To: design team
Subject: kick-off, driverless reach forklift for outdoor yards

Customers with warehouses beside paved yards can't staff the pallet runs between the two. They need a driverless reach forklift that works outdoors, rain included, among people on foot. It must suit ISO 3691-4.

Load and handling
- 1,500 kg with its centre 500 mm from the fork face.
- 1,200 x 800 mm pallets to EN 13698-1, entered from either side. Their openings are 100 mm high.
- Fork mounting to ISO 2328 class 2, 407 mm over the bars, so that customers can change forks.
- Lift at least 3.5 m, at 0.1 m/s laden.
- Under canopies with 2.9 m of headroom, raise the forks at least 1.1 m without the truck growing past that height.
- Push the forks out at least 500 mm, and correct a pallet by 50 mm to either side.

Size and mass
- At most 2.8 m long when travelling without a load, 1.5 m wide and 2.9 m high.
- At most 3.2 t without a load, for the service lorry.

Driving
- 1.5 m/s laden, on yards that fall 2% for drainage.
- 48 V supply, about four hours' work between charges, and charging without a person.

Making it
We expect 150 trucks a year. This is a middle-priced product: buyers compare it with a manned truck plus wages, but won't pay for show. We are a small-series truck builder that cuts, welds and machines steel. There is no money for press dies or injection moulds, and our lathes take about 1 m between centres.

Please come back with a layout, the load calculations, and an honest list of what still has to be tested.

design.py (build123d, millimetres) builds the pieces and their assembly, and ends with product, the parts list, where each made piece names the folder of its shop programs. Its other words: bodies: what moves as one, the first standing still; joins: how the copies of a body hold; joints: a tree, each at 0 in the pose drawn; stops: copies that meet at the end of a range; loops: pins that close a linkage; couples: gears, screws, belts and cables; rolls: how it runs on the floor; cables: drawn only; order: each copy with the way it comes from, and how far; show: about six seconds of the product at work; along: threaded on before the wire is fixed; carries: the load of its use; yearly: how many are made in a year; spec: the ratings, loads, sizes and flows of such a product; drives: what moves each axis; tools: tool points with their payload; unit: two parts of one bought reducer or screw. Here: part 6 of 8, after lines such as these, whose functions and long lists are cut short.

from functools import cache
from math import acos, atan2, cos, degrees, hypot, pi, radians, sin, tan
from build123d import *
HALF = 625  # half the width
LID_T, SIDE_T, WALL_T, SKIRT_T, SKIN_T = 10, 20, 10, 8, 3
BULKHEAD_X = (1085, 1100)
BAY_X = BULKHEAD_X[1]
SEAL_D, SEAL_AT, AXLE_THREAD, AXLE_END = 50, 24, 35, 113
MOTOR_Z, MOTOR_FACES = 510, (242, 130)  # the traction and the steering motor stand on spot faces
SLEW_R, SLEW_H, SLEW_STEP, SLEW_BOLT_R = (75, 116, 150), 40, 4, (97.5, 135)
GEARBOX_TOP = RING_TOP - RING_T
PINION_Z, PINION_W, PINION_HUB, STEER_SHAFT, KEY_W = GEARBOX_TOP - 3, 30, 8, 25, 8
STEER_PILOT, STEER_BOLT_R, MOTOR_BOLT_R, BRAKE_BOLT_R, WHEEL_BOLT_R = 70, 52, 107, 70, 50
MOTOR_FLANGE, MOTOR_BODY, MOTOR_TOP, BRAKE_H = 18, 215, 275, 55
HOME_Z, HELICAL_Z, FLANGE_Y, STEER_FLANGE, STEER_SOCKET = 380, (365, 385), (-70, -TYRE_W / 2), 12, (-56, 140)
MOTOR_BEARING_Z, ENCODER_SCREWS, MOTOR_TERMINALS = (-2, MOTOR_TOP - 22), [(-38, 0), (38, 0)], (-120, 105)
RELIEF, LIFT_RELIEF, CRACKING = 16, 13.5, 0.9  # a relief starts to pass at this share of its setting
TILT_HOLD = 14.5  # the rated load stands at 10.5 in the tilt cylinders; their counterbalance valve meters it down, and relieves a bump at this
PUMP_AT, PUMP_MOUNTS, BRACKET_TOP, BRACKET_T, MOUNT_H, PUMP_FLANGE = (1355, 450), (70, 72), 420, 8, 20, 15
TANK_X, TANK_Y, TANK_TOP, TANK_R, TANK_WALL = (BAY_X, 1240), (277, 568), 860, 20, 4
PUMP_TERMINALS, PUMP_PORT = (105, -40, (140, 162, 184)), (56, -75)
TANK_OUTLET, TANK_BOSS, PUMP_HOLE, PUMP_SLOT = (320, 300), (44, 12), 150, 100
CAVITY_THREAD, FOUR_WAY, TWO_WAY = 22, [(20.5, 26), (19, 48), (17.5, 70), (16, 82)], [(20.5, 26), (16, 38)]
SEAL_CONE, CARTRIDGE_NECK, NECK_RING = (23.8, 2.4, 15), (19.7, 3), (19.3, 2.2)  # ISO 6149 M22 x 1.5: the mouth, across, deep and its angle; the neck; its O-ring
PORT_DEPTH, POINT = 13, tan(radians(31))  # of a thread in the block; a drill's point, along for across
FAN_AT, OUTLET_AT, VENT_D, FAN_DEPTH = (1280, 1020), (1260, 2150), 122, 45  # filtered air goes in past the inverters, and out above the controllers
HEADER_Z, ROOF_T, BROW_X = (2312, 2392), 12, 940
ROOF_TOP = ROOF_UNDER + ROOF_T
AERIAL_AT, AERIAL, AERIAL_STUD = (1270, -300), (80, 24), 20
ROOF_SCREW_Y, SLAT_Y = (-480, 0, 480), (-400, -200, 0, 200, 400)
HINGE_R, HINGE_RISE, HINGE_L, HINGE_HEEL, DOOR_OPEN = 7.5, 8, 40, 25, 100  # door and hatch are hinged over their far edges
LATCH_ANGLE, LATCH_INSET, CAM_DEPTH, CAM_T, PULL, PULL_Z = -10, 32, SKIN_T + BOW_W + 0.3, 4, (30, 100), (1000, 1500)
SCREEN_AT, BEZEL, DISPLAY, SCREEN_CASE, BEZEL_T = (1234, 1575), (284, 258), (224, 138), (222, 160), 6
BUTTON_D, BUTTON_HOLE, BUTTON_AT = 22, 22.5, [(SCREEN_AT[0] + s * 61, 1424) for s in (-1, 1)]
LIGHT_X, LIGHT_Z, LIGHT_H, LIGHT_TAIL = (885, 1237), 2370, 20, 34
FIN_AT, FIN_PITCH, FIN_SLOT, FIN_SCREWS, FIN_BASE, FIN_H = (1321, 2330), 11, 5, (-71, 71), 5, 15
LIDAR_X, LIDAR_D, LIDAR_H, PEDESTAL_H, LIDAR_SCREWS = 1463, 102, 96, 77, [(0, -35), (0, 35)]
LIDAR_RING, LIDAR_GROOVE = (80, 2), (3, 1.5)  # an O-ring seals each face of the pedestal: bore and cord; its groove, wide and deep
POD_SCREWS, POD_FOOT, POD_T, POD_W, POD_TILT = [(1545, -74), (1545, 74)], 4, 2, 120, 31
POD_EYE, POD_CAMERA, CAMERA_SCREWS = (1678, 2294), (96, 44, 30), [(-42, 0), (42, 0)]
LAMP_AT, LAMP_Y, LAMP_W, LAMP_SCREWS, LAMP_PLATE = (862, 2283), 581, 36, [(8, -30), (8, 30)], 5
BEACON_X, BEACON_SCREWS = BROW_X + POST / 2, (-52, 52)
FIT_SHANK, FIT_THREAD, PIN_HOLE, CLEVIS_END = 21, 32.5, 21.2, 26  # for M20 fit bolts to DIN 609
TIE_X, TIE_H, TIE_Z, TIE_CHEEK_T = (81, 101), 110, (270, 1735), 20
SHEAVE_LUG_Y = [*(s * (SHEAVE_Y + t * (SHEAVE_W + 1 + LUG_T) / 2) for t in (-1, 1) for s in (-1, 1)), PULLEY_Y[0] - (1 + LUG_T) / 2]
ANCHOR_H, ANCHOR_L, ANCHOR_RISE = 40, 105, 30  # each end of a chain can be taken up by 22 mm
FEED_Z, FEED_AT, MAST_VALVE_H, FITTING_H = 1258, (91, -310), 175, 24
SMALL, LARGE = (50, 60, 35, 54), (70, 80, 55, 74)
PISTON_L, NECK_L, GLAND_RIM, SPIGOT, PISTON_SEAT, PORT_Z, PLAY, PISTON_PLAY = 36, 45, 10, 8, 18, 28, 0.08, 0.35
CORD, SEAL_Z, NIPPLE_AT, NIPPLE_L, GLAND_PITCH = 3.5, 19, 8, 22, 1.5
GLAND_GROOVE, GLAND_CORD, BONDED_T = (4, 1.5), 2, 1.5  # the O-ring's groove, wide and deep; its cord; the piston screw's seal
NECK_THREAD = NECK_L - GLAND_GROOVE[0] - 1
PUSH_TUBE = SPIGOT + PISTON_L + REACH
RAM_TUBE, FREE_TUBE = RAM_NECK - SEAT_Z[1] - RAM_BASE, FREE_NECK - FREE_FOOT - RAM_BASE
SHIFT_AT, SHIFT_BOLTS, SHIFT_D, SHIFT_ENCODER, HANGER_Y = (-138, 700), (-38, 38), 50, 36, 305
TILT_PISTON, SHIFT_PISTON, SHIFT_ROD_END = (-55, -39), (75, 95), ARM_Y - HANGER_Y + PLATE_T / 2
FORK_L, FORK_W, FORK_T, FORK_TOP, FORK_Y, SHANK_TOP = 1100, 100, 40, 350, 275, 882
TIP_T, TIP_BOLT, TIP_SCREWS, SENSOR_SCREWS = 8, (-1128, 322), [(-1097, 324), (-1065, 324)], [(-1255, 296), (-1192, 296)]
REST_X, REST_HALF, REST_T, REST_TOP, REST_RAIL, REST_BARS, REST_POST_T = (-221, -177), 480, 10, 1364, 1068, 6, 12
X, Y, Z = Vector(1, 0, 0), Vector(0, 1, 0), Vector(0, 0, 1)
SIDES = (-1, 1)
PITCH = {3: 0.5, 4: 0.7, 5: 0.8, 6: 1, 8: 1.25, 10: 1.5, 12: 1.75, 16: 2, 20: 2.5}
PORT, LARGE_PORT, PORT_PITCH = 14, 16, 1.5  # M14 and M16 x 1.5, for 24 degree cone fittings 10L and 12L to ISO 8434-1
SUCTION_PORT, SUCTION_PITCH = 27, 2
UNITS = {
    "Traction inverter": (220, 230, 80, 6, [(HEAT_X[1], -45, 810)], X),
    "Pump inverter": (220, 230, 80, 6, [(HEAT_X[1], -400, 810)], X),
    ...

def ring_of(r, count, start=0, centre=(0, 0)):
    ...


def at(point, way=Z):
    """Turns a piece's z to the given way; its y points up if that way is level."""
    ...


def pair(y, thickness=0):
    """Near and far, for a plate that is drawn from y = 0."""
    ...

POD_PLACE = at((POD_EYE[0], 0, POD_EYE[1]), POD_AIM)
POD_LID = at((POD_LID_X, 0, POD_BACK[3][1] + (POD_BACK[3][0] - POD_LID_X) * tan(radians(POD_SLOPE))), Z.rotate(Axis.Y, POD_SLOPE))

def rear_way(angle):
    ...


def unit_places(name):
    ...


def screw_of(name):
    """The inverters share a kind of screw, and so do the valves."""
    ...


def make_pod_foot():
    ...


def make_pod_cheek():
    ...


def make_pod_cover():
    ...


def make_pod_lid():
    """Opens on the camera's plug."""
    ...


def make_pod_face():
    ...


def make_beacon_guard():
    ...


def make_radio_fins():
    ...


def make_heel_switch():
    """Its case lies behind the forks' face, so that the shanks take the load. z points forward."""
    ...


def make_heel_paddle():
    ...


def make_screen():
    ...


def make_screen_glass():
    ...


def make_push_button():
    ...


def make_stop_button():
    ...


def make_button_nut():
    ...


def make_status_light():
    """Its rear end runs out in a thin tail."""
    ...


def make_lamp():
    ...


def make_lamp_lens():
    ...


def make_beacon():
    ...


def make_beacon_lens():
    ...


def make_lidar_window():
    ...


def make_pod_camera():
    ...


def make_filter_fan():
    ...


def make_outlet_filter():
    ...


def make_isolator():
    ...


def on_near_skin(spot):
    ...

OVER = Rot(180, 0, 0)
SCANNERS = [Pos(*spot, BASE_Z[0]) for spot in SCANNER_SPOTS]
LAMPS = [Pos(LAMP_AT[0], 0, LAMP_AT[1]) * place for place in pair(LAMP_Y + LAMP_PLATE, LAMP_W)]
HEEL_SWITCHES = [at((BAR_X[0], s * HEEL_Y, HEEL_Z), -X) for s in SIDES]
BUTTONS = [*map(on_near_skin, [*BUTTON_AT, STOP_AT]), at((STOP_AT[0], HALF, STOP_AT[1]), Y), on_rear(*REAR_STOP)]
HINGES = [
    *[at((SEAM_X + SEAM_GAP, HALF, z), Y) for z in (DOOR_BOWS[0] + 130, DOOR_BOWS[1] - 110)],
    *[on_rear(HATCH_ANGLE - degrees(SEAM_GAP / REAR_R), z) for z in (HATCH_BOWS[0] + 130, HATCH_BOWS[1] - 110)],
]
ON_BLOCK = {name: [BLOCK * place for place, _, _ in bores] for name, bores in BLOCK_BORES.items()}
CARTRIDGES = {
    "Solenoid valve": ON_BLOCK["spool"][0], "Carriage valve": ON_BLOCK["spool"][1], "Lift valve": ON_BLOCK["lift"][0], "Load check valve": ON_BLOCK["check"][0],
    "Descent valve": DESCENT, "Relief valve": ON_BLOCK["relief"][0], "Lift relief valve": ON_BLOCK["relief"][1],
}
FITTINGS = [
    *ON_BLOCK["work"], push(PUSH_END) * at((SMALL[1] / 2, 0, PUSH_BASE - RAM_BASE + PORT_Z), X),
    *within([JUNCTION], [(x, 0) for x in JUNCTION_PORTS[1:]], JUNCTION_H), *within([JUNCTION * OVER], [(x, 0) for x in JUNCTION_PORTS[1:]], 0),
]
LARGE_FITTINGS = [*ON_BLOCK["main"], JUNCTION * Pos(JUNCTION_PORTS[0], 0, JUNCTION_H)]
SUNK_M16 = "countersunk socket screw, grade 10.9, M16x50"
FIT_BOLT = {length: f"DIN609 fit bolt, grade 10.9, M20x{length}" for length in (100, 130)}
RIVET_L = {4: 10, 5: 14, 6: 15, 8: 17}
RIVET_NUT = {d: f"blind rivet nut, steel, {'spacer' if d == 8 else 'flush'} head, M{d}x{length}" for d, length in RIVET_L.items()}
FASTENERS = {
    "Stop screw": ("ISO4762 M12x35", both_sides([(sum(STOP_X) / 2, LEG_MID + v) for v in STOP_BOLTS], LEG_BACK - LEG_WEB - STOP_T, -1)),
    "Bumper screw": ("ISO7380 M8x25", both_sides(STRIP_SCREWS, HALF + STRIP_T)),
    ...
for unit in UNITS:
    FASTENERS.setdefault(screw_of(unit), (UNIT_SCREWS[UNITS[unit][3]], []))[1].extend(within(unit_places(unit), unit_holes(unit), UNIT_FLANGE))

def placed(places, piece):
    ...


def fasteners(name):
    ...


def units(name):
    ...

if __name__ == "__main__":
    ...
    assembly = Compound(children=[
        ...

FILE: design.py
        Pos(LIDAR_X, 0, ROOF_TOP + PEDESTAL_H) * make_lidar_window(),  # Lidar window-1
        Pos() * make_pod_foot(),  # Pod foot-1
        *placed(pair(POD_W / 2 - POD_T, POD_T), make_pod_cheek()),  # Pod cheek
        Pos() * make_pod_cover(),  # Pod cover-1
        POD_LID * make_pod_lid(),  # Pod lid-1
        Pos() * make_pod_face(),  # Pod face-1
        POD_PLACE * make_pod_camera(),  # Pod camera-1
        Pos() * make_beacon_guard(),  # Beacon guard-1
        at((BEACON_X, 0, HEADER_Z[0] - SKIN_T), -Z) * make_beacon(),  # Beacon-1
        at((BEACON_X, 0, HEADER_Z[0] - SKIN_T), -Z) * make_beacon_lens(),  # Beacon lens-1
        *placed(LAMPS, make_lamp()),  # Lamp
        *placed(LAMPS, make_lamp_lens()),  # Lamp lens
        on_near_skin(FIN_AT) * make_radio_fins(),  # Radio fins-1
        *placed([Pos(0, s * HALF, LIGHT_Z) * Rot(-90 * s, 0, 0) for s in SIDES], make_status_light()),  # Status light
        on_near_skin(SCREEN_AT) * make_screen(),  # Screen-1
        on_near_skin(SCREEN_AT) * make_screen_glass(),  # Screen glass-1
        BUTTONS[0] * make_push_button(),  # Start button-1
        BUTTONS[1] * make_push_button(),  # Reset button-1
        *placed(BUTTONS[2:], make_stop_button()),  # Stop button
        *placed([place * Pos(0, 0, -SKIN_T - (0.06 if k == 4 else 0)) * OVER for k, place in enumerate(BUTTONS)], make_button_nut()),  # Button nut
        *units("Traction inverter"),  # Traction inverter
        *units("Pump inverter"),  # Pump inverter
        *units("Steering inverter"),  # Steering inverter
        *units("Main fuse"),  # Main fuse
        *units("Steering fuse"),  # Steering fuse
        *units("Contactor"),  # Contactor
        *units("Converter"),  # Converter
        *units("Converter fuse"),  # Converter fuse
        *placed(unit_places("Isolator"), make_isolator()),  # Isolator
        *placed(unit_places("Filter fan"), make_filter_fan()),  # Filter fan
        *placed(unit_places("Outlet filter"), make_outlet_filter()),  # Outlet filter
        *units("Vehicle controller"),  # Vehicle controller
        *units("Safety controller"),  # Safety controller
        *units("Network switch"),  # Network switch
        *units("Sounder"),  # Sounder
        *units("Charging plate"),  # Charging plate
        *units("Reach encoder"),  # Reach encoder
        *units("Lift encoder"),  # Lift encoder
        *units("Selector valve"),  # Selector valve
        *units("Counterbalance valve"),  # Counterbalance valve
        *units("Carriage node"),  # Carriage node
        *units("Inclinometer"),  # Inclinometer
        *units("Pallet camera"),  # Pallet camera
        *placed(HEEL_SWITCHES, make_heel_switch()),  # Heel switch
        *placed(HEEL_SWITCHES, make_heel_paddle()),  # Heel paddle
        *fasteners("Stop screw"),  # Stop screw
        *fasteners("Bumper screw"),  # Bumper screw
        *fasteners("Foot screw"),  # Foot screw
        *fasteners("Scanner screw"),  # Scanner screw
        *fasteners("Wheel bolt"),  # Wheel bolt
        *fasteners("Ring screw"),  # Ring screw
        *fasteners("Slewing screw"),  # Slewing screw
        *fasteners("Motor screw"),  # Motor screw
        *fasteners("Brake screw"),  # Brake screw
        *fasteners("Encoder screw"),  # Encoder screw
        *fasteners("Pinion washer"),  # Pinion washer
        *fasteners("Pinion screw"),  # Pinion screw
        *fasteners("Guard screw"),  # Guard screw
        *fasteners("Pump screw"),  # Pump screw
        *fasteners("Strap screw"),  # Strap screw
        *fasteners("Block screw"),  # Block screw
        *fasteners("Heat plate screw"),  # Heat plate screw
        *fasteners("Battery bolt"),  # Battery bolt
        *fasteners("Clamp screw"),  # Clamp screw
        *fasteners("Anchor bolt"),  # Anchor bolt
        *fasteners("Push bolt"),  # Push bolt
        *fasteners("Clevis washer"),  # Clevis washer
        *fasteners("Clevis nut"),  # Clevis nut
        *fasteners("Piston washer"),  # Piston washer
        *fasteners("Piston screw"),  # Piston screw
        *fasteners("Ram screw"),  # Ram screw
        *fasteners("Free ram screw"),  # Free ram screw
        *fasteners("Mast screw"),  # Mast screw
        *fasteners("Crown screw"),  # Crown screw
        *fasteners("Pin washer"),  # Pin washer
        *fasteners("Pin nut"),  # Pin nut
        *fasteners("Pin screw"),  # Pin screw
        *fasteners("Keeper bolt"),  # Keeper bolt
        *fasteners("Keeper screw"),  # Keeper screw
        *fasteners("Top stop screw"),  # Top stop screw
        *fasteners("Thrust screw"),  # Thrust screw
        *fasteners("Jam nut"),  # Jam nut
        *fasteners("Anchor nut"),  # Anchor nut
        *fasteners("Junction screw"),  # Junction screw
        *fasteners("Lowering valve screw"),  # Lowering valve screw
        *fasteners("Tilt screw"),  # Tilt screw
        *fasteners("Tilt pin washer"),  # Tilt pin washer
        *fasteners("Tilt pin screw"),  # Tilt pin screw
        *fasteners("Shaft screw"),  # Shaft screw
        *fasteners("Pad screw"),  # Pad screw
        *fasteners("Shift screw"),  # Shift screw
        *fasteners("Shift rod screw"),  # Shift rod screw
        *fasteners("Fork screw"),  # Fork screw
        *fasteners("Hook screw"),  # Hook screw
        *fasteners("Backrest screw"),  # Backrest screw
        *fasteners("Tip bolt"),  # Tip bolt
        *fasteners("Tip screw"),  # Tip screw
        *fasteners("Tip jack screw"),  # Tip jack screw
        *fasteners("Sensor screw"),  # Sensor screw
        *fasteners("Deck bolt"),  # Deck bolt
        *fasteners("Hood screw"),  # Hood screw
        *fasteners("Panel screw"),  # Panel screw
        *fasteners("Panel nut"),  # Panel nut
        *fasteners("Lid screw"),  # Lid screw
        *fasteners("Lid nut"),  # Lid nut
        *fasteners("Pipe clip screw"),  # Pipe clip screw
        *fasteners("Pipe clamp screw"),  # Pipe clamp screw
        *fasteners("Cam screw"),  # Cam screw
        *fasteners("Post nut"),  # Post nut
        *fasteners("Rack nut"),  # Rack nut
        *fasteners("Skin nut"),  # Skin nut
        *fasteners("Beacon nut"),  # Beacon nut
        *fasteners("Roof nut"),  # Roof nut
        *fasteners("Hood nut"),  # Hood nut
        *fasteners("Outlet nut"),  # Outlet nut
        *fasteners("Rack screw"),  # Rack screw
        *fasteners("Standoff"),  # Standoff
        *fasteners("Board screw"),  # Board screw
        *fasteners("Screen screw"),  # Screen screw
        *fasteners("Fin screw"),  # Fin screw
        *fasteners("Lamp screw"),  # Lamp screw
        *fasteners("Beacon screw"),  # Beacon screw
        *fasteners("Roof screw"),  # Roof screw
        *fasteners("Lidar screw"),  # Lidar screw
        *fasteners("Camera screw"),  # Camera screw
        *fasteners("Pod screw"),  # Pod screw
        *fasteners("Inverter screw"),  # Inverter screw
        *fasteners("Main fuse screw"),  # Main fuse screw
        *fasteners("Steering fuse screw"),  # Steering fuse screw
        *fasteners("Contactor screw"),  # Contactor screw
        *fasteners("Converter screw"),  # Converter screw
        *fasteners("Converter fuse screw"),  # Converter fuse screw
        *fasteners("Isolator screw"),  # Isolator screw
        *fasteners("Filter fan screw"),  # Filter fan screw
        *fasteners("Outlet filter screw"),  # Outlet filter screw
        *fasteners("Vehicle controller screw"),  # Vehicle controller screw
        *fasteners("Safety controller screw"),  # Safety controller screw
        *fasteners("Network switch screw"),  # Network switch screw
        *fasteners("Sounder screw"),  # Sounder screw
        *fasteners("Charging plate screw"),  # Charging plate screw
        *fasteners("Reach encoder screw"),  # Reach encoder screw
        *fasteners("Lift encoder screw"),  # Lift encoder screw
        *fasteners("Valve screw"),  # Valve screw
        *fasteners("Carriage node screw"),  # Carriage node screw
        *fasteners("Inclinometer screw"),  # Inclinometer screw
        *fasteners("Pallet camera screw"),  # Pallet camera screw
        *fasteners("Heel switch screw"),  # Heel switch screw
    ])


S355, S690, S235, DC01, C45, ALLOY, SHAFT = "structural steel S355", "structural steel S690", "mild steel S235", "steel DC01", "steel C45", "alloy steel 42CrMo4", "hardened shaft steel"
IRON, ALU, SHEET_ALU, BRONZE, STAINLESS, ACETAL = "cast iron", "aluminium 6061-T6", "aluminium 5052-H32", "phosphor bronze", "stainless steel 304", "acetal (POM)"
BLACK, GRAPHITE, BLUE, GREY, YELLOW = "#262628 paint", "#343436 paint", "#1a14f0 paint", "#959595 paint", "#e8c000 paint"
STEEL, DARK, ZINC, BRIGHT, CHROME, PLASTIC, RUBBER = "steel", "blackened steel", "zinc steel", "aluminium", "chrome", "#232220 plastic", "black rubber"

# Made pieces: copies, material, finish
MADE = {
    "Leg channel": (2, S355, BLACK),
    "Reach stop": (2, S355, BLACK),
    "Side plate": (2, S355, BLACK),
    "Leg top": (2, S355, BLACK),
    "Leg sole": (2, S355, BLACK),
    "Wheel guard": (2, S235, BLACK),
    "Bulkhead": (1, S355, BLACK),
    "Base plate": (2, S355, BLACK),
    "Skirt": (1, S235, BLACK),
    "Scanner shelf": (1, S235, BLACK),
    "Near wall": (1, S355, BLUE),
    "Far wall": (1, S355, BLUE),
    "Ledge": (2, S235, BLACK),
    "Bow": (5, S235, BLACK),
    "Battery tray": (1, S355, BLACK),
    "Battery ramp": (2, S355, BLACK),
    "Hose tray": (1, S235, BLACK),
    "Hood post": (2, S235, BLACK),
    "Drive cheek": (2, S355, BLACK),
    "Drive plate": (1, S355, BLACK),
    "Gear guard": (1, DC01, ZINC),
    "Pump shelf": (1, S355, BLACK),
    "Pump bracket": (1, S235, BLACK),
    "Anchor lug": (1, S355, BLACK),
    "Bumper rail": (1, S235, GRAPHITE),
    "Bumper strip": (2, S235, GRAPHITE),
    "Bumper stay": (2, S235, GRAPHITE),
    "Tip foot": (2, S355, BLACK),
    "Stub axle": (2, S355, STEEL),
    "Wheel hub": (2, IRON, BLACK),
    "Hub cap": (2, S235, BLACK),
    "Drive rim": (1, IRON, BLACK),
    "Ring gear": (1, C45, STEEL),
    "Steering pinion": (1, C45, STEEL),
    "Oil tank": (1, "HDPE", "#202020 plastic"),
    "Tank strap": (2, DC01, ZINC),
    "Tank clip": (1, DC01, ZINC),
    "Valve block": (1, ALU, BRIGHT),
    "Heat plate": (1, SHEET_ALU, BRIGHT),
    "Reach base": (1, S355, BLACK),
    "Reach barrel": (1, S355, BLACK),
    "Reach rod": (1, SHAFT, CHROME),
    "Lift base": (2, S355, BLACK),
    "Lift barrel": (2, S355, BLACK),
    "Lift rod": (2, SHAFT, CHROME),
    "Small neck": (2, S355, BLACK),
    "Small gland": (3, IRON, DARK),
    "Small piston": (3, IRON, STEEL),
    "Free base": (1, S355, BLACK),
    "Free barrel": (1, S355, BLACK),
    "Free rod": (1, SHAFT, CHROME),
    "Large gland": (1, IRON, DARK),
    "Large piston": (1, IRON, STEEL),
    "Sled side": (2, S355, BLACK),
    "Sled floor": (1, S355, BLACK),
    "Sled beam": (1, S355, BLACK),
    "Clamp post": (1, S235, BLACK),
    "Push lug": (2, S355, BLACK),
    "Sled stub": (4, S355, STEEL),
    "Sled pad": (4, BRONZE, "bronze"),
    "Outer rail": (2, S355, BLACK),
    "Stage rail": (2, S355, BLACK),
    "Far stage rail": (2, S355, BLACK),
    "Rail rib": (4, S355, BLACK),
    "Mast foot": (4, S355, BLACK),
    "Mast sole": (2, S355, BLACK),
    "Ram seat": (2, S355, BLACK),
    "Ram eye": (2, S355, GREY),
    "Lower tie": (1, S355, BLACK),
    "Upper tie": (1, S355, BLACK),
    "Lower cheek": (2, S355, BLACK),
    "Upper cheek": (2, S355, BLACK),
    "Chain lug": (4, S355, BLACK),
    "Mast crown": (1, S355, BLACK),
    "Crown gusset": (4, S355, BLACK),
    "Sheave beam": (1, S355, BLACK),
    "Sheave lug": (len(SHEAVE_LUG_Y), S355, BLACK),
    "Middle bow": (1, S355, BLACK),
    "Bow cheek": (2, S355, BLACK),
    "Inner foot": (1, S355, BLACK),
    "Anchor tie": (1, S355, BLACK),
    "Ram tie": (1, S355, BLACK),
    "Anchor web": (2, S355, BLACK),
    "Inner tie": (1, S355, BLACK),
    "Mast stub": (12, S355, STEEL),
    "Mast pad": (12, BRONZE, "bronze"),
    "Top stop": (2, S355, BLACK),
    "Chain sheave": (4, C45, DARK),
    "Hose pulley": (1, ACETAL, PLASTIC),
    "Free pulley": (1, ACETAL, PLASTIC),
    "Chain keeper": (1, S235, BLACK),
    "Main pin": (1, ALLOY, STEEL),
    "Short pin": (1, ALLOY, STEEL),
    "Free pin": (1, ALLOY, STEEL),
    "Junction block": (1, ALU, BRIGHT),
    "Upper pipe": (1, STAINLESS, BRIGHT),
    "Lower pipe": (1, STAINLESS, BRIGHT),
    "Hose bracket": (1, S235, BLACK),
    "Pipe post": (1, S235, BLACK),
    "Feed pipe": (1, STAINLESS, BRIGHT),
    "Carriage side": (2, S355, BLACK),
    "Carriage face": (1, S355, BLACK),
    "Trunnion block": (4, C45, DARK),
    "Shaft bush": (4, BRONZE, "bronze"),
    "Cross shaft": (1, SHAFT, CHROME),
    "Yoke arm": (2, S690, BLACK),
    "Yoke bar": (1, S355, BLACK),
    "Slide pad": (1, ACETAL, PLASTIC),
    "Tilt pin": (1, SHAFT, STEEL),
    "Hook bar": (2, S355, GRAPHITE),
    "Stile": (2, S355, GRAPHITE),
    "Hanger": (2, S355, GRAPHITE),
    "Lower hook": (2, S355, GRAPHITE),
    "Near tip cheek": (1, S355, GRAPHITE),
    "Far tip cheek": (1, S355, GRAPHITE),
    "Tip roof": (1, S355, GRAPHITE),
    "Tip sole": (1, S355, GRAPHITE),
    "Near rest post": (1, S235, GRAPHITE),
    "Far rest post": (1, S235, GRAPHITE),
    "Rest side": (2, S235, GRAPHITE),
    "Rest top": (1, S235, GRAPHITE),
    "Rest rail": (1, S235, GRAPHITE),
    "Rest bar": (REST_BARS, S235, GRAPHITE),
    "Deck": (1, S235, BLUE),
    "Belt bar": (2, S235, BLUE),
    "Belt bow": (1, S235, BLUE),
    "Tower post": (4, S235, BLACK),
    "Header": (2, S235, BLACK),
    "Cross tube": (2, S235, BLACK),
    "Brow tube": (1, S235, BLACK),
    "Roof slat": (len(SLAT_Y), S235, BLACK),
    "Cowl": (1, S235, BLACK),
    "Cabinet front": (1, DC01, BLACK),
    "Slim post": (1, S235, BLACK),
    "Near lamp plate": (1, S235, GREY),
    "Far lamp plate": (1, S235, BLACK),
    "Near skin": (1, DC01, BLUE),
    "Far skin": (1, DC01, BLUE),
    "Rear door": (1, DC01, BLUE),
    "Rear hatch": (1, DC01, BLUE),
    "Hatch header": (1, DC01, BLUE),
    "Hood": (1, DC01, GREY),
    "Hood panel": (1, DC01, GREY),
    "Rack plate": (1, DC01, ZINC),
    "Valve board": (1, "FR4", "green plastic"),
    "Roof": (1, SHEET_ALU, BLACK),
    "Lidar pedestal": (1, ALU, BLACK),
    "Pod foot": (1, S235, BLACK),
    "Pod cheek": (2, DC01, BLACK),
    "Pod cover": (1, DC01, BLACK),
    "Pod lid": (1, DC01, BLACK),
    "Pod face": (1, DC01, BLACK),
    "Beacon guard": (1, DC01, BLACK),
    "Radio fins": (1, ALU, BLACK),
}


def bought(count, name, finish, grams, **more):
    return count, {"bought": name, "finish": finish, "grams": grams, **more}


def thread(is_male, d, start, end, pitch=None):
    return {"male": is_male, "d": d, "pitch": pitch or PITCH[d], "from": list(start), "to": list(end)}


def male(d, start, end, pitch=None):
    return [thread(True, d, (0, 0, start), (0, 0, end), pitch)]


def female(d, spots, start, end, pitch=None):
    return [thread(False, d, (*spot, start), (*spot, end), pitch) for spot in spots]


# Threads between made pieces
THREADS = {
    **{
        name: female(size[3], [(0, 0)], z + NECK_THREAD, z, GLAND_PITCH)
        for name, size, z in (("Small neck", SMALL, 0), ("Free barrel", LARGE, FREE_TUBE), ("Reach barrel", SMALL, PUSH_TUBE))
    },
    **{f"{name} gland": male(size[3], 0, NECK_L - GLAND_GROOVE[0], GLAND_PITCH) for name, size in (("Small", SMALL), ("Large", LARGE))},
}

TYRE = "press-on polyurethane tyre 350 x 110 x 220 for 2500 kg, treaded, cast on its steel band"
TAPER = "taper roller bearing 32008"
GEARBOX = "helical-bevel wheel drive gearbox 20:1, oil-filled, with its bearings, seals and splined input"
SLEWING = "sealed four-point slewing bearing 150 x 300 x 44"
MOTOR = "induction traction motor 48 V 4.5 kW, 19.5 N m rated, 48 N m peak, with splined shaft"
STEERING = "steering motor 48 V 0.6 kW with two-channel absolute encoder and planetary reducer 45:1, its long nose on taper rollers for 8 kN"
PUMP = "pump unit: induction motor 48 V 6 kW with gear pump 11 cm3"
TILT_CYLINDER = "trunnion hydraulic cylinder 40 x 20 x 38, 160 bar, with PTFE-lined eye and trunnions, both ports behind the trunnions"
FORK = "forged fork arm 100 x 40 x 1100 to ISO 2330, class 2, 1250 kg at 500"
PALLET_SWITCH = "pallet contact switch with sprung paddle, 24 V 1 A"
SAFETY_SWITCH = "inductive safety switch M12 x 1, 4 mm range, 24 V, two outputs, PL d"
HINGE, LATCH, COVER_SEAL = "weld-on hinge 80 with stop", "sealed quarter-turn latch M22 with detents", "self-adhesive hollow rubber seal 10 x 11, cut to length"
SIDE_CYLINDER = "flanged hydraulic cylinder 40 x 20 x 120, 160 bar"
LIDAR, SCREEN = "16-line navigation lidar 24 V 10 W", "10 inch touch screen 24 V 8 W"
BEACON, LAMP = "blue LED warning lamp 24 V 5 W", "LED work lamp 24 V 9 W"
PORT_STUD, LARGE_STUD, BUTTON_THREAD = male(PORT, 0, -12, PORT_PITCH), male(LARGE_PORT, 0, -12, PORT_PITCH), male(BUTTON_D, 0, -16, 1)
CARTRIDGE = male(CAVITY_THREAD, -CARTRIDGE_NECK[1], 1 - PORT_DEPTH, PORT_PITCH)
SUCTION_STUD = male(SUCTION_PORT, 0, -12, SUCTION_PITCH)
PUMP_THREADS = [
    thread(False, d, (s * PUMP_PORT[0], 0, PUMP_PORT[1]), (s * (PUMP_PORT[0] - PORT_DEPTH), 0, PUMP_PORT[1]), pitch) for s, d, pitch in ((-1, LARGE_PORT, PORT_PITCH), (1, SUCTION_PORT, SUCTION_PITCH))
]
TIP_THREADS = [thread(False, 5, (x, s * FORK_W / 2, z), (x, s * (FORK_W / 2 - 12), z)) for x, z in SENSOR_SCREWS for s in SIDES]
FORK_THREADS = [thread(False, d, (x, s * FORK_W / 2, z), (x, s * (FORK_W / 2 - 18), z)) for d, spots in ((10, [TIP_BOLT]), (6, TIP_SCREWS)) for x, z in spots for s in SIDES]
LAMP_THREADS = [thread(False, 5, (x, a, z), (x, b, z)) for x, z in LAMP_SCREWS for a, b in ((0, 11), (LAMP_W, LAMP_W - 11))]

BOUGHT = {
    "Scanner": bought(len(SCANNERS), "planar safety laser scanner 24 V 4 W", YELLOW, 450),
    "Tyre band": bought(3, TYRE, DARK, 3000, material=S355),
    "Tyre": bought(3, TYRE, RUBBER, 7300, material="TPU"),
    "Bearing cone": bought(4, TAPER, STEEL, 170),
    "Bearing cup": bought(4, TAPER, STEEL, 100),
    "Hub seal": bought(2, "shaft seal 50 x 68 x 8", RUBBER, 20, material="rubber NBR"),
    "Axle nut": bought(2, "bearing nut M35 x 1.5, 52 x 8, with locking insert", STEEL, 60, threads=female(AXLE_THREAD, [(0, 0)], 0, 8, 1.5)),
    "Gearbox case": bought(1, GEARBOX, BLACK, 36000, threads=female(10, ring_of(SLEW_BOLT_R[0], 8), GEARBOX_TOP, GEARBOX_TOP - 19)),
    "Gearbox pinion": bought(1, GEARBOX, STEEL, 900),
    "Gearbox layshaft": bought(1, GEARBOX, STEEL, 4600),
    "Gearbox output": bought(1, GEARBOX, STEEL, 8000, threads=female(12, ring_of(WHEEL_BOLT_R, 6), *FLANGE_Y[::-1])),
    "Slewing inner": bought(1, SLEWING, STEEL, 6500),
    "Slewing outer": bought(1, SLEWING, STEEL, 8200, threads=female(10, ring_of(SLEW_BOLT_R[1], 8, 22.5), SLEW_STEP + SLEW_H, SLEW_STEP + SLEW_H - 28)),
    "Traction case": bought(1, MOTOR, BLACK, 9500),
    "Traction stator": bought(1, MOTOR, "copper", 15000),
    "Traction shield": bought(1, MOTOR, BRIGHT, 2000, threads=female(6, ring_of(BRAKE_BOLT_R, 3), MOTOR_TOP, MOTOR_TOP - 14)),
    "Motor bearing": bought(2, MOTOR, STEEL, 200),
    "Traction rotor": bought(1, MOTOR, STEEL, 9500),
    "Brake": bought(1, "spring-applied brake 60 N m, 24 V 40 W", STEEL, 6500, threads=female(4, ENCODER_SCREWS, BRAKE_H, BRAKE_H - 10)),
    "Motor encoder": bought(1, "hollow-shaft safety encoder 1024 lines with two outputs, 24 V", PLASTIC, 180),
    "Steering case": bought(1, STEERING, BRIGHT, 8500),
    "Steering shaft": bought(1, STEERING, STEEL, 600, threads=female(8, [(0, 0)], PINION_Z + 1 - MOTOR_Z, PINION_Z + 20 - MOTOR_Z)),
    "Home switch": bought(1, "inductive proximity switch M12 x 1, 4 mm range, 24 V", STEEL, 30, threads=male(12, 0, -50, 1)),
    "Mast switch": bought(1, SAFETY_SWITCH, STEEL, 30, threads=male(12, 0, TIE_X[0] - TIE_X[1], 1)),
    "Reach switch": bought(1, SAFETY_SWITCH, STEEL, 30, threads=male(12, 0, BULKHEAD_X[0] - BAY_X, 1)),
    "Rubber mount": bought(4, "anti-vibration mount 30 x 20, M8, its stud cut to 8", RUBBER, 45, threads=male(8, 0, -8) + female(8, [(0, 0)], MOUNT_H, MOUNT_H - 12)),
    "Pump motor": bought(1, PUMP, BLACK, 36000),
    "Pump shield": bought(1, PUMP, BRIGHT, 2000),
    "Gear pump": bought(1, PUMP, BRIGHT, 4000, threads=PUMP_THREADS),
    "Suction elbow": bought(1, "adjustable stud elbow M27 x 2 with its seal, for 20 mm hose", ZINC, 210, threads=SUCTION_STUD),
    "Pressure elbow": bought(1, "adjustable stud elbow 12L, M16 x 1.5 with its seal", ZINC, 100, threads=LARGE_STUD),
    "Return filter": bought(1, "snap-in tank-top return filter, 25 micron, with extension pipe", BRIGHT, 900),
    "Tank cap": bought(1, "push-in filler cap with breather and dipstick", "#d82a14 plastic", 60),
    "Tank boss": bought(2, "spin-weld tank boss M27 x 2", PLASTIC, 12, material="HDPE", threads=female(SUCTION_PORT, [(0, 0)], TANK_BOSS[1], -TANK_WALL, SUCTION_PITCH)),
    "Tank connector": bought(1, "tail for 20 mm hose, taper stud M27 x 2 with sealant", PLASTIC, 25, threads=SUCTION_STUD),
    "Drain cock": bought(1, "drain cock for 14 mm hose, taper stud M27 x 2 with sealant", PLASTIC, 45, threads=SUCTION_STUD),
    "Solenoid valve": bought(1, "4/3 proportional cartridge valve M22 x 1.5, two coils 24 V 20 W, shut without power", PLASTIC, 750, threads=CARTRIDGE),
    "Carriage valve": bought(1, "4/3 proportional cartridge valve M22 x 1.5, two coils 24 V 20 W, its work ports open to the tank without power", PLASTIC, 750, threads=CARTRIDGE),
    "Cartridge ring": (len(CARTRIDGES), {"bought": "ORING {}x{}".format(*NECK_RING), "finish": RUBBER, "material": "rubber NBR"}),
    "Lift valve": bought(1, "2/2 poppet cartridge valve M22 x 1.5, 24 V 20 W, shut without power", PLASTIC, 380, threads=CARTRIDGE),
    "Descent valve": bought(1, "proportional 2/2 poppet cartridge valve M22 x 1.5, 24 V 20 W, shut without power, with hand release", PLASTIC, 420, threads=CARTRIDGE),
    "Load check valve": bought(1, "poppet check cartridge valve M22 x 1.5, 60 L/min", ZINC, 110, threads=CARTRIDGE),
    "Lift relief valve": bought(1, f"relief cartridge valve M22 x 1.5, 40 L/min, set to {10 * LIFT_RELIEF:g} bar", ZINC, 220, threads=CARTRIDGE),
    "Pressure sensor": bought(1, "pressure transmitter 0 to 250 bar, 4 to 20 mA, 24 V, M14 x 1.5", STEEL, 80, threads=PORT_STUD),
    "Relief valve": bought(1, f"relief cartridge valve M22 x 1.5, 40 L/min, set to {10 * RELIEF} bar", ZINC, 220, threads=CARTRIDGE),
    "Port plug": bought(len(ON_BLOCK["plug"]), "taper port plug M14 x 1.5 with sealant", ZINC, 30, threads=PORT_STUD),
    "Large fitting": bought(len(LARGE_FITTINGS), "24 degree cone fitting 12L, taper stud M16 x 1.5 with sealant", ZINC, 70, threads=LARGE_STUD),
    "Hose fitting": bought(len(FITTINGS), "24 degree cone fitting 10L, taper stud M14 x 1.5 with sealant", ZINC, 50, threads=PORT_STUD),
    "Burst valve": bought(2, "hose-burst valve 20 L/min in a 10L fitting, taper stud M14 x 1.5 with sealant", ZINC, 60, threads=PORT_STUD),
    "Burst elbow": bought(1, "hose-burst valve 40 L/min in a 12L banjo elbow, M16 x 1.5, with its sealing rings", ZINC, 160, threads=LARGE_STUD),
    "Breather": bought(3, "sintered breather M5", "bronze", 2, threads=male(5, 0, -5)),
    "Gland ring": (1, {"bought": "ORING 51x2", "finish": RUBBER, "material": "rubber NBR"}),
    "Battery": bought(1, "lithium iron phosphate traction battery 48 V 315 Ah in a steel case with lifting eyes, with protection board, thermistors and disconnect plug", GRAPHITE, 400000),
    "Weld nipple": bought(1, "weld nipple 10L", STEEL, 25, material=S235),
    "Small piston seal": bought(3, "polyurethane piston seal 50 x 3.5", RUBBER, 2, material="TPU"),
    "Small rod seal": bought(3, "polyurethane rod seal 35 x 43 x 10", RUBBER, 6, material="TPU"),
    "Small wiper": bought(3, "press-in wiper 35 x 43 x 7", RUBBER, 5, material="TPU"),
    "Large piston seal": bought(1, "polyurethane piston seal 70 x 3.5", RUBBER, 3, material="TPU"),
    "Large rod seal": bought(1, "polyurethane rod seal 55 x 63 x 10", RUBBER, 9, material="TPU"),
    "Large wiper": bought(1, "press-in wiper 55 x 63 x 7", RUBBER, 8, material="TPU"),
    "Small guide ring": bought(3, "split PTFE-bronze guide ring 50 x 47 x 9.5", "bronze", 7, material="PTFE", flexible=True),
    "Large guide ring": bought(1, "split PTFE-bronze guide ring 70 x 67 x 9.5", "bronze", 10, material="PTFE", flexible=True),
    "Sled roller": bought(4, "sealed mast roller 60 x 123.5 x 34", STEEL, 2300),
    "Rail plug": bought(2, "rubber tube plug 28", RUBBER, 7, material="rubber EPDM"),
    "Cheek plug": bought(2, "snap-in plug 26", PLASTIC, 5),
    "Mast roller": bought(12, "sealed mast roller 40 x 97.6 x 30", STEEL, 1350),
    "Sled shim": bought(4, "shim ring 50 x 70, picked from 0.5 to 2 mm", STEEL, 15),
    "Mast shim": bought(12, "shim ring 30 x 50, picked from 0.5 to 2 mm", STEEL, 10),
    "Sheave bush": bought(4, "wrapped PTFE-lined bush 30 x 34 x 30", "bronze", 50),
    "Chain anchor": bought(8, "anchor bolt M16 for leaf chain BL534", DARK, 260, threads=male(16, 0, -ANCHOR_L)),
    "Swivel elbow": bought(1, "swivel elbow fitting 12L, M16 x 1.5", ZINC, 260, threads=male(LARGE_PORT, 0, 12, PORT_PITCH)),
    "Pipe clip": bought(1, "pipe clip 12 x 14, M6", ZINC, 14),
    "Bulkhead union": bought(2, "24 degree cone bulkhead union 10L, M16 x 1.5", ZINC, 85, threads=male(LARGE_PORT, 0, FITTING_H, PORT_PITCH)),
    "Union nut": bought(2, "lock nut M16 x 1.5 for a bulkhead union", ZINC, 11, threads=female(LARGE_PORT, [(0, 0)], 0, 6, PORT_PITCH)),
    "Clamp half": bought(2, "half of a twin pipe clamp 10/10 to DIN 3015-3", PLASTIC, 9),
    "Clamp cover": bought(1, "cover plate for a twin pipe clamp to DIN 3015-3", ZINC, 24),
    "Lowering valve": bought(1, "lowering flow regulator 30 L/min with three outlets", DARK, 1600),
    "Tilt barrel": bought(2, TILT_CYLINDER, BLACK, 1300),
    "Tilt rod": bought(2, TILT_CYLINDER, CHROME, 450),
    "Shift barrel": bought(1, SIDE_CYLINDER, BLACK, 1700, threads=female(8, [(0, v) for v in SHIFT_BOLTS], 0, 14)),
    "Shift rod": bought(1, SIDE_CYLINDER, CHROME, 550, threads=female(10, [(0, 0)], SHIFT_ROD_END, SHIFT_ROD_END + 20)),
    "Plain fork": bought(1, FORK, GRAPHITE, 48500, material=ALLOY),
    "Sensor fork": bought(1, FORK + ", shortened, stepped, grooved and tapped by its maker for a tip sensor", GRAPHITE, 48000, material=ALLOY, threads=FORK_THREADS),
    "Tip sensor": bought(1, "fork-tip laser sensor 24 V 2 W", "#2a2ac8 plastic", 350, threads=TIP_THREADS),
    "Shift encoder": bought(1, "draw-wire encoder 0.25 m, 24 V", PLASTIC, 150, threads=female(8, [(0, v) for v in SHIFT_BOLTS], 0, 14)),
    "Grease nipple": bought(4, "grease nipple DIN 71412 M6", ZINC, 3, threads=male(6, 0, -5.5)),
    "Grommet": bought(1, "cable grommet 25", RUBBER, 4, material="rubber EPDM"),
    "Pod grommet": bought(1, "cable grommet 13", RUBBER, 3, material="rubber EPDM"),
    "Header grommet": bought(2, "cable grommet 7", RUBBER, 1, material="rubber EPDM"),
    "Hose grommet": bought(1, "edge guard strip for 15 mm plate, cut to length", RUBBER, 40, material="rubber NBR"),
    "Hose clamp": bought(2, "stacking clamp for three hoses and two cables", PLASTIC, 70),
    "Door seal": bought(1, COVER_SEAL, RUBBER, 150, material="rubber EPDM"),
    "Hatch seal": bought(1, COVER_SEAL, RUBBER, 130, material="rubber EPDM"),
    "Hood seal": bought(1, "self-adhesive rubber strip 20 x 5, cut to length", RUBBER, 60, material="rubber EPDM"),
    "Roof seal": bought(1, "self-adhesive closed-cell foam strip 25 x 4.5, cut to length", RUBBER, 60, material="foam"),
    "Lidar ring": (2, {"bought": "ORING {}x{}".format(*LIDAR_RING), "finish": RUBBER, "material": "rubber EPDM"}),
    "Aerial": bought(1, "low Wi-Fi aerial 2.4 and 5 GHz, IP67, with sealed stud M22 x 1 and lead", PLASTIC, 140, threads=male(BUTTON_D, 0, -AERIAL_STUD, 1)),
    "Aerial nut": bought(1, "panel nut M22 x 1", PLASTIC, 4, threads=female(BUTTON_D, [(0, 0)], 0, 5, 1)),
    "Hinge pin": bought(4, HINGE, BLUE, 90, material=S235),
    "Hinge socket": bought(4, HINGE, BLUE, 100, material=S235),
    "Latch body": bought(4, LATCH, DARK, 55, threads=male(BUTTON_D, 0, -30, 1)),
    "Latch spindle": bought(4, LATCH, DARK, 35, threads=female(5, [(0, 0)], -CAM_DEPTH - CAM_T, 10 - CAM_DEPTH - CAM_T)),
    "Latch cam": bought(4, "cam 45 for a quarter-turn latch", ZINC, 30),
    "Latch nut": bought(4, "panel nut M22 x 1", PLASTIC, 4, threads=female(BUTTON_D, [(0, 0)], 0, 5, 1)),
    "Door pull": bought(3, "snap-in recessed pull 30 x 100", PLASTIC, 20),
    "Lidar": bought(1, LIDAR, BRIGHT, 850, threads=female(6, LIDAR_SCREWS, 0, 13)),
    "Lidar window": bought(1, LIDAR, "#5c9416 plastic", 90),
    "Pod camera": bought(1, "depth camera 24 V 4 W", GREY, 160, threads=female(4, CAMERA_SCREWS, -POD_T, -12)),
    "Beacon": bought(1, BEACON, PLASTIC, 200),
    "Beacon lens": bought(1, BEACON, "#1d14fa plastic", 90),
    "Lamp": bought(2, LAMP, PLASTIC, 260, threads=LAMP_THREADS),
    "Lamp lens": bought(2, LAMP, "#b8b8b8 plastic", 30),
    "Status light": bought(2, "self-adhesive three-colour LED strip 24 V 3 W", PLASTIC, 30),
    "Screen": bought(1, SCREEN, PLASTIC, 1500),
    "Screen glass": bought(1, SCREEN, "#5c5e5b plastic", 150),
    "Start button": bought(1, "push button 22 mm, 24 V 1 A", PLASTIC, 40, threads=BUTTON_THREAD),
    "Reset button": bought(1, "push button 22 mm, 24 V 1 A", BRIGHT, 40, threads=BUTTON_THREAD),
    "Stop button": bought(3, "palm emergency stop button 22 mm, two break contacts, 24 V 2 A", "#0626ad plastic", 110, threads=BUTTON_THREAD),
    "Button nut": bought(5, "panel nut M22 x 1", PLASTIC, 4, threads=female(BUTTON_D, [(0, 0)], 0, 5, 1)),
    "Traction inverter": bought(1, "motor inverter 48 V 350 A with precharge, safe torque off and CAN", PLASTIC, 3500),
    "Pump inverter": bought(1, "motor inverter 48 V 350 A with precharge, safe torque off and CAN", PLASTIC, 3500),
    "Steering inverter": bought(1, "steering inverter 48 V 50 A with precharge, safe torque off and CAN", PLASTIC, 1200),
    "Main fuse": bought(1, "fuse 300 A 80 V in its holder", PLASTIC, 200),
    "Steering fuse": bought(1, "fuse 50 A 80 V in its holder", PLASTIC, 90),
    "Converter fuse": bought(1, "fuse 20 A 80 V in its holder", PLASTIC, 90),
    "Isolator": bought(1, "lockable battery isolator 48 V 400 A", "#c0281e plastic", 550),
    "Contactor": bought(2, "main contactor 48 V 400 A with mirror contact, coil 24 V", PLASTIC, 900),
    "Filter fan": bought(1, "filter fan 24 V 6 W, 100 m3/h, IP54, with rain louvres", PLASTIC, 650),
    "Outlet filter": bought(1, "outlet filter, IP54, with rain louvres", PLASTIC, 250),
    "Converter": bought(1, "isolated converter 48 V to 24 V, 20 A, fused", BRIGHT, 1500),
    "Vehicle controller": bought(1, "vehicle controller 24 V 30 W with CAN, Ethernet and Wi-Fi", GRAPHITE, 2200),
    "Safety controller": bought(1, "two-channel safety controller 24 V 5 W with speed and angle inputs and CANopen Safety", YELLOW, 500),
    "Network switch": bought(1, "Ethernet switch 24 V 4 W", GRAPHITE, 400),
    "Sounder": bought(1, "voice alarm 24 V 5 W", PLASTIC, 350),
    "Charging plate": bought(1, "charging contact plate 48 V 200 A, dead until docked", PLASTIC, 900),
    "Reach encoder": bought(1, "draw-wire encoder 1.25 m, 24 V", PLASTIC, 150),
    "Lift encoder": bought(1, "two-channel safety draw-wire encoder 5 m, 24 V, CANopen Safety", PLASTIC, 600),
    "Selector valve": bought(1, "6/2 selector valve with pilot-operated checks on its two switched outlets, 24 V 20 W, 160 bar", DARK, 1900),
    "Counterbalance valve": bought(1, f"dual counterbalance valve for two cylinders, pilot ratio 3:1, 10 L/min, set to {10 * TILT_HOLD:g} bar", ZINC, 1400),
    "Carriage node": bought(1, "CAN input and output node 24 V 3 A with Ethernet socket", PLASTIC, 250),
    "Inclinometer": bought(1, "inclinometer 24 V with CAN", PLASTIC, 60),
    "Pallet camera": bought(1, "pallet camera 24 V 5 W", PLASTIC, 450),
    "Heel switch": bought(2, PALLET_SWITCH, GRAPHITE, 260),
    "Heel paddle": bought(2, PALLET_SWITCH, GRAPHITE, 120),
}
# Fasteners that need more than their name
FASTENER_DATA = {
    SUNK_M16: {"grams": 95, "threads": male(16, -10, -50)},
    **{name: {"grams": 90 + 2.6 * length, "threads": male(20, FIT_THREAD - length, -length)} for length, name in FIT_BOLT.items()},
    "DIN440 washer M8": {"grams": 13},
    "bonded sealing washer M16": {"grams": 2},
    "DIN440 washer M12": {"grams": 43},
    "ISO4028 dog point set screw M10x16": {"grams": 7, "threads": male(10, 0, -11)},
    **{name: {"grams": d - 3, "threads": female(d, [(0, 0)], 0, -RIVET_L[d])} for d, name in RIVET_NUT.items()},
}

COUNT = {**{name: row[0] for name, row in (MADE | BOUGHT).items()}, **{name: len(row[1]) for name, row in FASTENERS.items()}}


def copies(names):
    """ "Tyre, Bow-2, Mast stub-5:8" gives every tyre, one bow, and four stubs. Pairs count near, far, near, far."""
    found = []
    for name in names.split(", "):
        piece, _, numbers = name.partition("-")
        first, _, last = numbers.partition(":")
        found += [name] if name.startswith("@") else [f"{piece}-{k}" for k in range(int(first or 1), int(last or first or COUNT[piece]) + 1)]
    return found


def joined(how, *pairs):
    """Each copy before the "+" with its mate after it, near with near and far with far."""
    joins = []
    for text in pairs:
        first, second = map(copies, text.split(" + "))
        joins += [[first[k % len(first)], second[k % len(second)], how] for k in range(max(len(first), len(second)))]
    return joins


def put(names, way=Z, travel=60):
    return [{"put": copies(names), "from": list(way), "travel": travel}]

def sideways(names, travel=60, inward=1):
    """Near copies come from the near side, far ones from the far side."""
    return [step for k, name in enumerate(copies(names)) for step in put(name, Y * (SIDES[k % 2] * inward), travel)]


def along(names, *moves):
    return [{"put": copies(names), "path": [list(move) for move in moves]}]


def driven(names, *approach):
    """Fasteners go in along their own axes, after the moves that bring them there."""
    steps = {}
    for name in copies(names):
        piece, _, number = name.rpartition("-")
        standard, places = FASTENERS[piece]
        way = tuple(round(v, 4) + 0 for v in places[int(number) - 1].z_axis.direction)
        travel = int(standard.rpartition("x")[2]) + 2 if "x" in standard else 30
        steps.setdefault((piece, way), {"put": [], "path": [[v * travel for v in way], *map(list, approach)]} if approach else {"put": [], "from": list(way), "travel": travel})["put"].append(name)
    return list(steps.values())


def mounted(*names):
    return [step for name in names for step in put(name, UNITS[name][5], FAN_DEPTH + 5 if name == "Filter fan" else 20)] + driven(", ".join(dict.fromkeys(map(screw_of, names))))


def group(name, *steps):
    return [{"group": name, "steps": sum(steps, [])}]


def cylinder(name, way, length, base, tube, rod_name, size, k, screw, *more, ring=()):
    """The gland goes on over the rod's lead-in, ahead of the piston; then all three go into the barrel."""
    return group(
        name, put(base, way), put(tube, way, 20), *more,
        group(f"{name} gland", put(f"{size} gland-{k}", way), put(f"{size} rod seal-{k}", way, 35), put(f"{size} wiper-{k}", way, 15), *ring),
        group(
            f"{name} rod", put(rod_name, way), put(f"@{name} gland", -way, length), put(f"{size} piston-{k}", -way, 20), driven(f"Piston washer-{screw}, Piston screw-{screw}"),
            put(f"{size} piston seal-{k}", -way, 30), put(f"{size} guide ring-{k}", -way, 20),
        ),
        put(f"@{name} rod", way, length),
    )


def cartridge_valves():
    """Each goes in with its O-ring on."""
    steps = []
    for k, (name, place) in enumerate(CARTRIDGES.items(), 1):
        way = place.z_axis.direction
        steps += group(name, put(name), put(f"Cartridge ring-{k}", -way, 85)) + put(f"@{name}", way, 85)
    return steps


def load_wheel(k):
    way = Y * SIDES[k - 1]
    return (
        group(f"load wheel {k}", put(f"Wheel hub-{k}"), put(f"Tyre band-{k}, Tyre-{k}", way, 120), put(f"Bearing cone-{k}, Bearing cup-{k}", -way, 40), put(f"Hub seal-{k}", -way, 20))
        + put(f"@load wheel {k}", way, 130) + put(f"Bearing cone-{k + 2}, Bearing cup-{k + 2}", way, 45) + put(f"Axle nut-{k}", way, 25) + put(f"Hub cap-{k}", way, 15)
    )


def sheave(k):
    return group(f"sheave {k}", put(f"Chain sheave-{k}"), put(f"Sheave bush-{k}", Y, 40))


def rollers(kind, first):
    """Four rollers, each with its shim, pad and screw."""
    numbers, screws = f"{first}:{first + 3}", first + (4 if kind == "Mast" else 0)
    return sideways(f"{kind} roller-{numbers}", 40) + sideways(f"{kind} shim-{numbers}", 15) + sideways(f"{kind} pad-{numbers}", 15) + driven(f"Thrust screw-{screws}:{screws + 3}")


def anchors(numbers):
    """Each goes in with its jam nut on."""
    return [
        step for k in numbers
        for step in group(f"anchor {k}", put(f"Chain anchor-{k}"), put(f"Jam nut-{k}", -Z, ANCHOR_L)) + put(f"@anchor {k}", Z, ANCHOR_L - ANCHOR_RISE + 5) + driven(f"Anchor nut-{k}")
    ]


def tilt_cylinder(k):
    return group(f"tilt {k}", put(f"Tilt barrel-{k}, Tilt rod-{k}"), sideways(f"Trunnion block-{2 * k - 1}:{2 * k}", 20)) + put(f"@tilt {k}", X, 110)


def hinge_axis(place):
    return (place * Pos(0, 0, HINGE_RISE)).position


def hung(cover, seal, k):
    """A cover drops open on to its hinge pins and swings shut; its cams are screwed on from behind, while the top is still open."""
    way, both, behind, hinge = rear_way(LATCH_ANGLE), (2 * k - 1, 2 * k), (X * -165, Z * 1300), HINGES[2 * k - 1]
    sockets = put(f"Hinge socket-{both[0]}:{both[1]}", hinge.z_axis.direction, 20)
    latches = [step for n in both for step in put(f"Latch body-{n}, Latch spindle-{n}", way, 50) + put(f"Latch nut-{n}", -way, 45)]
    cams = [step for n in both for step in along(f"Latch cam-{n}", way * -20, *behind) + driven(f"Cam screw-{n}", *behind)]
    swung = along(f"@{cover}", Z * HINGE_L, X * 200)[0] | {"turn": {"at": list(hinge_axis(hinge)), "axis": list(Z), "angle": 90}}
    return put(seal, -X if k > 1 else X, 30 if k > 1 else 200) + group(cover, put(cover), sockets, put(f"Door pull-{k}", way, 30), latches) + [swung] + cams


BODIES = {
    "chassis": "Bulkhead",
    "near wheel": "Wheel hub-1, Tyre band-1, Tyre-1, Hub cap-1, Hub seal-1, Bearing cup-1, Bearing cup-3",
    "far wheel": "Wheel hub-2, Tyre band-2, Tyre-2, Hub cap-2, Hub seal-2, Bearing cup-2, Bearing cup-4",
    "steering head": "Gearbox case, Ring gear, Slewing inner, Ring screw",
    "drive wheel": "Gearbox output, Drive rim, Tyre band-3, Tyre-3, Wheel bolt",
    "layshaft": "Gearbox layshaft",
    "rotor": "Traction rotor, Gearbox pinion",
    "pinion": "Steering shaft, Steering pinion, Pinion washer, Pinion screw",
    "outer mast": "Sled side, Sled floor, Sled beam, Clamp post, Hose clamp-2, Clamp screw-3:4, Push lug, Sled stub, Sled roller, Sled shim, Sled pad, Thrust screw-1:4, "
    "Push bolt, Clevis washer-2, Clevis nut-2, Reach rod, Small piston-3, Small piston seal-3, Small guide ring-3, Piston washer-3, Piston screw-3, "
    "Outer rail, Rail rib, Mast foot, Mast sole, Mast screw, Ram seat, Ram eye, Lower tie, Upper tie, Lower cheek, Upper cheek, Cheek plug, Chain lug-1:2, Chain anchor-1:2, Jam nut-1:2, Anchor nut-1:2, Mast switch, "
    "Lift base, Lift barrel, Small neck, Small gland-1:2, Small rod seal-1:2, Small wiper-1:2, Ram screw, Burst valve, Breather-1:2, Hose fitting-6:9, Large fitting-4, Junction block, Junction screw, "
    "Upper pipe, Lower pipe, Hose bracket, Bulkhead union, Union nut, Pipe post, Clamp half, Clamp cover, Pipe clamp screw, Feed pipe, Pipe clip, Pipe clip screw, Swivel elbow, Lowering valve, Lowering valve screw",
    "middle mast": "Stage rail-1, Far stage rail-1, Mast crown, Crown gusset, Crown screw, Sheave beam, Sheave lug, Middle bow, Bow cheek, Mast stub-1:4, Mast roller-1:4, Mast shim-1:4, Mast pad-1:4, Thrust screw-5:8, "
    "Main pin, Short pin, Pin washer-1:2, Pin nut-1:2, Keeper bolt, "
    "Lift rod, Small piston-1:2, Small piston seal-1:2, Small guide ring-1:2, Piston washer-1:2, Piston screw-1:2",
    "inner mast": "Stage rail-2, Far stage rail-2, Inner foot, Anchor tie, Anchor web, Ram tie, Inner tie, Top stop, Top stop screw, Mast stub-5:8, Mast roller-5:8, Mast shim-5:8, Mast pad-5:8, Thrust screw-9:12, "
    "Chain anchor-5:8, Jam nut-5:8, Anchor nut-5:8, "
    "Free base, Free barrel, Large gland, Large rod seal, Large wiper, Free ram screw, Burst elbow, Breather-3",
    "free ram": "Free rod, Large piston, Large piston seal, Large guide ring, Piston washer-4, Piston screw-4, Free pin, Pin washer-3, Pin nut-3, Pin screw, Chain keeper, Keeper screw",
    **{f"sheave {k}": f"Chain sheave-{k}, Sheave bush-{k}" for k in (1, 2, 3, 4)},
    "pulley 1": "Hose pulley",
    "pulley 2": "Free pulley",
    "carriage": "Carriage side, Carriage face, Shaft bush-1:2, Grease nipple-1:2, Mast stub-9:12, Mast roller-9:12, Mast shim-9:12, Mast pad-9:12, Thrust screw-13:16, "
    "Chain lug-3:4, Chain anchor-3:4, Jam nut-3:4, Anchor nut-3:4, Trunnion block, Tilt screw, "
    "Lift encoder, Lift encoder screw, Selector valve, Counterbalance valve, Valve screw, Carriage node, Carriage node screw",
    "tilt barrels": "Tilt barrel",
    "tilt rods": "Tilt rod",
    "yoke": "Yoke arm, Yoke bar, Slide pad, Pad screw, Cross shaft, Shaft screw, Tilt pin, Tilt pin washer, Tilt pin screw, Shift barrel, Shift encoder, Shift screw, Inclinometer, Inclinometer screw",
    "fork frame": "Hook bar, Stile, Hanger, Lower hook, Hook screw, Shaft bush-3:4, Grease nipple-3:4, Shift rod, Shift rod screw, "
    "Sensor fork, Plain fork, Fork screw, Near tip cheek, Far tip cheek, Tip roof, Tip sole, Tip sensor, Tip bolt, Tip screw, Tip jack screw, "
    "Sensor screw, Near rest post, Far rest post, Rest side, Rest top, Rest rail, Rest bar, Backrest screw, Pallet camera, Pallet camera screw, Heel switch, Heel switch screw",
    "near paddle": "Heel paddle-1",
    "far paddle": "Heel paddle-2",
    "door": "Rear door, Hinge socket-1:2, Latch body-1:2, Latch nut-1:2, Door pull-1",
    "hatch": "Rear hatch, Hinge socket-3:4, Latch body-3:4, Latch nut-3:4, Door pull-2",
    **{f"latch {k}": f"Latch spindle-{k}, Latch cam-{k}, Cam screw-{k}" for k in (1, 2, 3, 4)},
}

# Steel is MAG-welded: the skins are stitched from inside, cowl and cabinet front are welded tight all round. The tank's bosses are spin-welded
JOINS = joined(
    "weld",
    "Leg channel + Bulkhead", "Leg sole + Leg channel", "Leg top + Leg channel", "Side plate + Leg sole", "Side plate + Leg top", "Side plate + Bulkhead", "Wheel guard + Leg channel",
    "Wheel guard + Side plate", "Stub axle + Leg channel", "Base plate + Bulkhead", "Base plate + Side plate", "Skirt + Side plate", "Skirt + Base plate", "Drive cheek + Base plate",
    "Drive cheek + Bulkhead", "Drive plate + Drive cheek", "Drive plate + Bulkhead", "Anchor lug + Base plate-2", "Pump shelf + Drive cheek-2", "Pump shelf + Side plate-2",
    "Pump bracket + Pump shelf", "Battery tray + Leg top", "Battery tray + Bulkhead",
    "Battery tray + Leg channel", "Battery tray + Side plate", "Leg top + Bulkhead", "Leg sole + Bulkhead", "Near wall, Far wall + Side plate", "Near wall, Far wall + Bulkhead", "Hood post + Near wall, Far wall",
    "Ledge + Near wall, Far wall", "Bow-1 + Skirt", "Bow-2 + Ledge", "Bumper strip + Bumper rail", "Bumper stay + Bumper rail",
    "Scanner shelf + Skirt", "Battery ramp + Leg channel", "Hose tray + Bulkhead",
    "Reach base + Reach barrel", "Small neck + Lift barrel", "Weld nipple + Reach barrel", "Lift base + Lift barrel", "Free base + Free barrel",
    "Sled side + Sled floor", "Sled beam + Sled floor", "Clamp post + Sled floor", "Push lug + Sled floor", "Sled stub + Sled side",
    "Rail rib + Outer rail", "Mast sole + Outer rail", "Mast foot + Outer rail", "Mast foot + Mast sole", "Ram seat + Outer rail", "Ram seat + Mast foot",
    "Ram eye + Outer rail", "Lower cheek + Outer rail", "Upper cheek + Outer rail",
    "Lower tie + Lower cheek", "Upper tie + Upper cheek", "Chain lug-1:2 + Upper tie", "Hose bracket + Upper tie", "Pipe post + Outer rail-1",
    "Mast crown + Stage rail-1, Far stage rail-1", "Sheave beam + Stage rail-1, Far stage rail-1", "Sheave lug + Sheave beam", "Sheave lug + Mast crown",
    "Bow cheek + Stage rail-1, Far stage rail-1", "Middle bow + Bow cheek",
    "Crown gusset + Stage rail-1, Far stage rail-1", "Crown gusset + Mast crown", "Mast stub-1:4 + Stage rail-1, Far stage rail-1",
    "Inner foot + Stage rail-2, Far stage rail-2", "Anchor tie + Stage rail-2, Far stage rail-2", "Anchor web + Anchor tie", "Anchor web + Inner foot",
    "Ram tie + Stage rail-2, Far stage rail-2", "Inner tie + Stage rail-2, Far stage rail-2", "Mast stub-5:8 + Stage rail-2, Far stage rail-2",
    "Carriage side + Carriage face", "Chain lug-3:4 + Carriage face", "Mast stub-9:12 + Carriage side", "Yoke arm + Yoke bar",
    "Stile + Hook bar-1", "Stile + Hook bar-2", "Hanger + Hook bar-1", "Hanger + Hook bar-2", "Near tip cheek, Far tip cheek + Tip roof", "Near tip cheek, Far tip cheek + Tip sole",
    "Rest side + Near rest post, Far rest post", "Rest rail + Rest side", "Rest top + Rest side", "Rest bar + Rest rail", "Rest bar + Rest top",
    "Tower post + Deck", "Tower post-1:2 + Cross tube-1", "Tower post-3:4 + Cross tube-2", "Header + Cross tube-1", "Header + Cross tube-2", "Header + Brow tube", "Roof slat + Brow tube",
    "Roof slat + Cross tube-1", "Cowl + Tower post-1:2", "Cabinet front + Tower post-1:2", "Slim post + Cowl", "Slim post + Brow tube", "Near lamp plate, Far lamp plate + Brow tube", "Bow-3 + Deck", "Bow-4 + Header",
    "Cabinet front + Cowl, Cross tube-1, Header, Near skin, Far skin", "Cowl + Near skin, Far skin",
    "Belt bow + Bow-3", "Near skin, Far skin + Deck", "Near skin, Far skin + Header", "Near skin, Far skin + Bow-3", "Belt bar + Near skin, Far skin",
    "Hatch header + Bow-4:5", "Near skin, Far skin + Bow-5", "Hinge pin-1:2 + Far wall", "Hinge pin-3:4 + Far skin", "Hinge socket-1:2 + Rear door", "Hinge socket-3:4 + Rear hatch",
    "Pod cheek + Pod foot", "Pod cheek + Pod cover", "Pod cheek + Pod face", "Tank boss + Oil tank",
) + joined(
    "press",
    "Tyre band + Wheel hub, Drive rim", "Bearing cup + Wheel hub", "Hub seal + Wheel hub", "Hub cap + Wheel hub", "Sled roller + Sled stub", "Mast roller + Mast stub", "Sheave bush + Chain sheave",
    "Shaft bush + Carriage side, Hanger", "Small wiper + Small gland", "Large wiper + Large gland", "Rail plug + Bumper rail", "Standoff + Rack plate",
) + joined(
    "snap",
    "Return filter, Tank cap + Oil tank", "Cheek plug + Upper cheek", "Door pull + Rear door, Rear hatch, Hood panel",
) + joined(
    "crimp",
    "Upper pipe, Lower pipe + Hose fitting-6:7", "Upper pipe, Lower pipe + Bulkhead union", "Feed pipe + Swivel elbow",  # a union nut drives a cutting ring into each pipe, and can be undone
    "Post nut + Tower post-1:2", "Rack nut + Rack plate", "Skin nut + Near skin", "Beacon nut + Brow tube", "Roof nut-1:3 + Brow tube", "Roof nut-4:6 + Cross tube-1", "Roof nut-7:9 + Cross tube-2",
    "Hood nut, Panel nut + Hood", "Lid nut + Pod cover", "Outlet nut + Far skin",
) + joined("glue", "Status light + Near skin, Far skin", "Door seal + Bow-1", "Hatch seal + Bow-3", "Hood seal + Cowl", "Roof seal + Header, Cross tube-1, Bow-4")

ORDER = [
    # The welded chassis
    *put("Bulkhead"), *put("Leg channel", -X), *sideways("Leg sole"), *sideways("Side plate"), *put("Leg top"), *sideways("Stub axle"), *sideways("Wheel guard", 130), *put("Base plate", -Z),
    *put("Drive cheek"), *put("Anchor lug"), *put("Pump shelf", X, 360), *put("Pump bracket"), *put("Drive plate"), *put("Skirt", X, 200), *put("Scanner shelf", -Z),
    *put("Hose tray", -X), *put("Battery tray"), *put("Battery ramp"), *sideways("Near wall, Far wall"), *put("Hood post", -X), *put("Ledge"), *put("Bow-1:2", X, 200), *put("Hinge pin-1:2", Y, 20),
    *put("Hose grommet", X, 20), *put("Reach switch", X, 55), *along("Hose clamp-1", X * -320), *driven("Clamp screw-1:2", Z * 60, X * -320),
    # Running gear
    *load_wheel(1), *load_wheel(2), *put("Tip foot", -Z), *driven("Foot screw", Z * 400, X * 400), *put("Scanner", -Z), *driven("Scanner screw"),
    *group("bumper", put("Bumper rail"), put("Bumper strip"), put("Bumper stay", -Z), put("Rail plug", -X, 15)), *put("@bumper", -Z), *driven("Bumper screw"),
    *cylinder("reach cylinder", -X, 720, "Reach base", "Reach barrel", "Reach rod", "Small", 3, 3, put("Weld nipple", -Y), ring=[put("Gland ring", X, 50)]), *put("@reach cylinder", -X, 720),
    *put("Hose fitting-5", Z, 20),
    *group(
        "drive", put("Gearbox case, Gearbox pinion, Gearbox layshaft, Gearbox output"), group("drive wheel", put("Drive rim"), put("Tyre band-3, Tyre-3", Y, 120)), put("@drive wheel", Y, 200), driven("Wheel bolt"),
        put("Gear guard", Z, 80), put("Ring gear", Z, 70), put("Slewing inner, Slewing outer"), driven("Ring screw"),
    ),
    *put("@drive", -Z, 420), *driven("Slewing screw, Guard screw"), *put("Home switch", -Y, 55), *driven("Anchor bolt", Z * -250), *along("Clevis washer-1", Y * 38, Z * 400, X * 400),
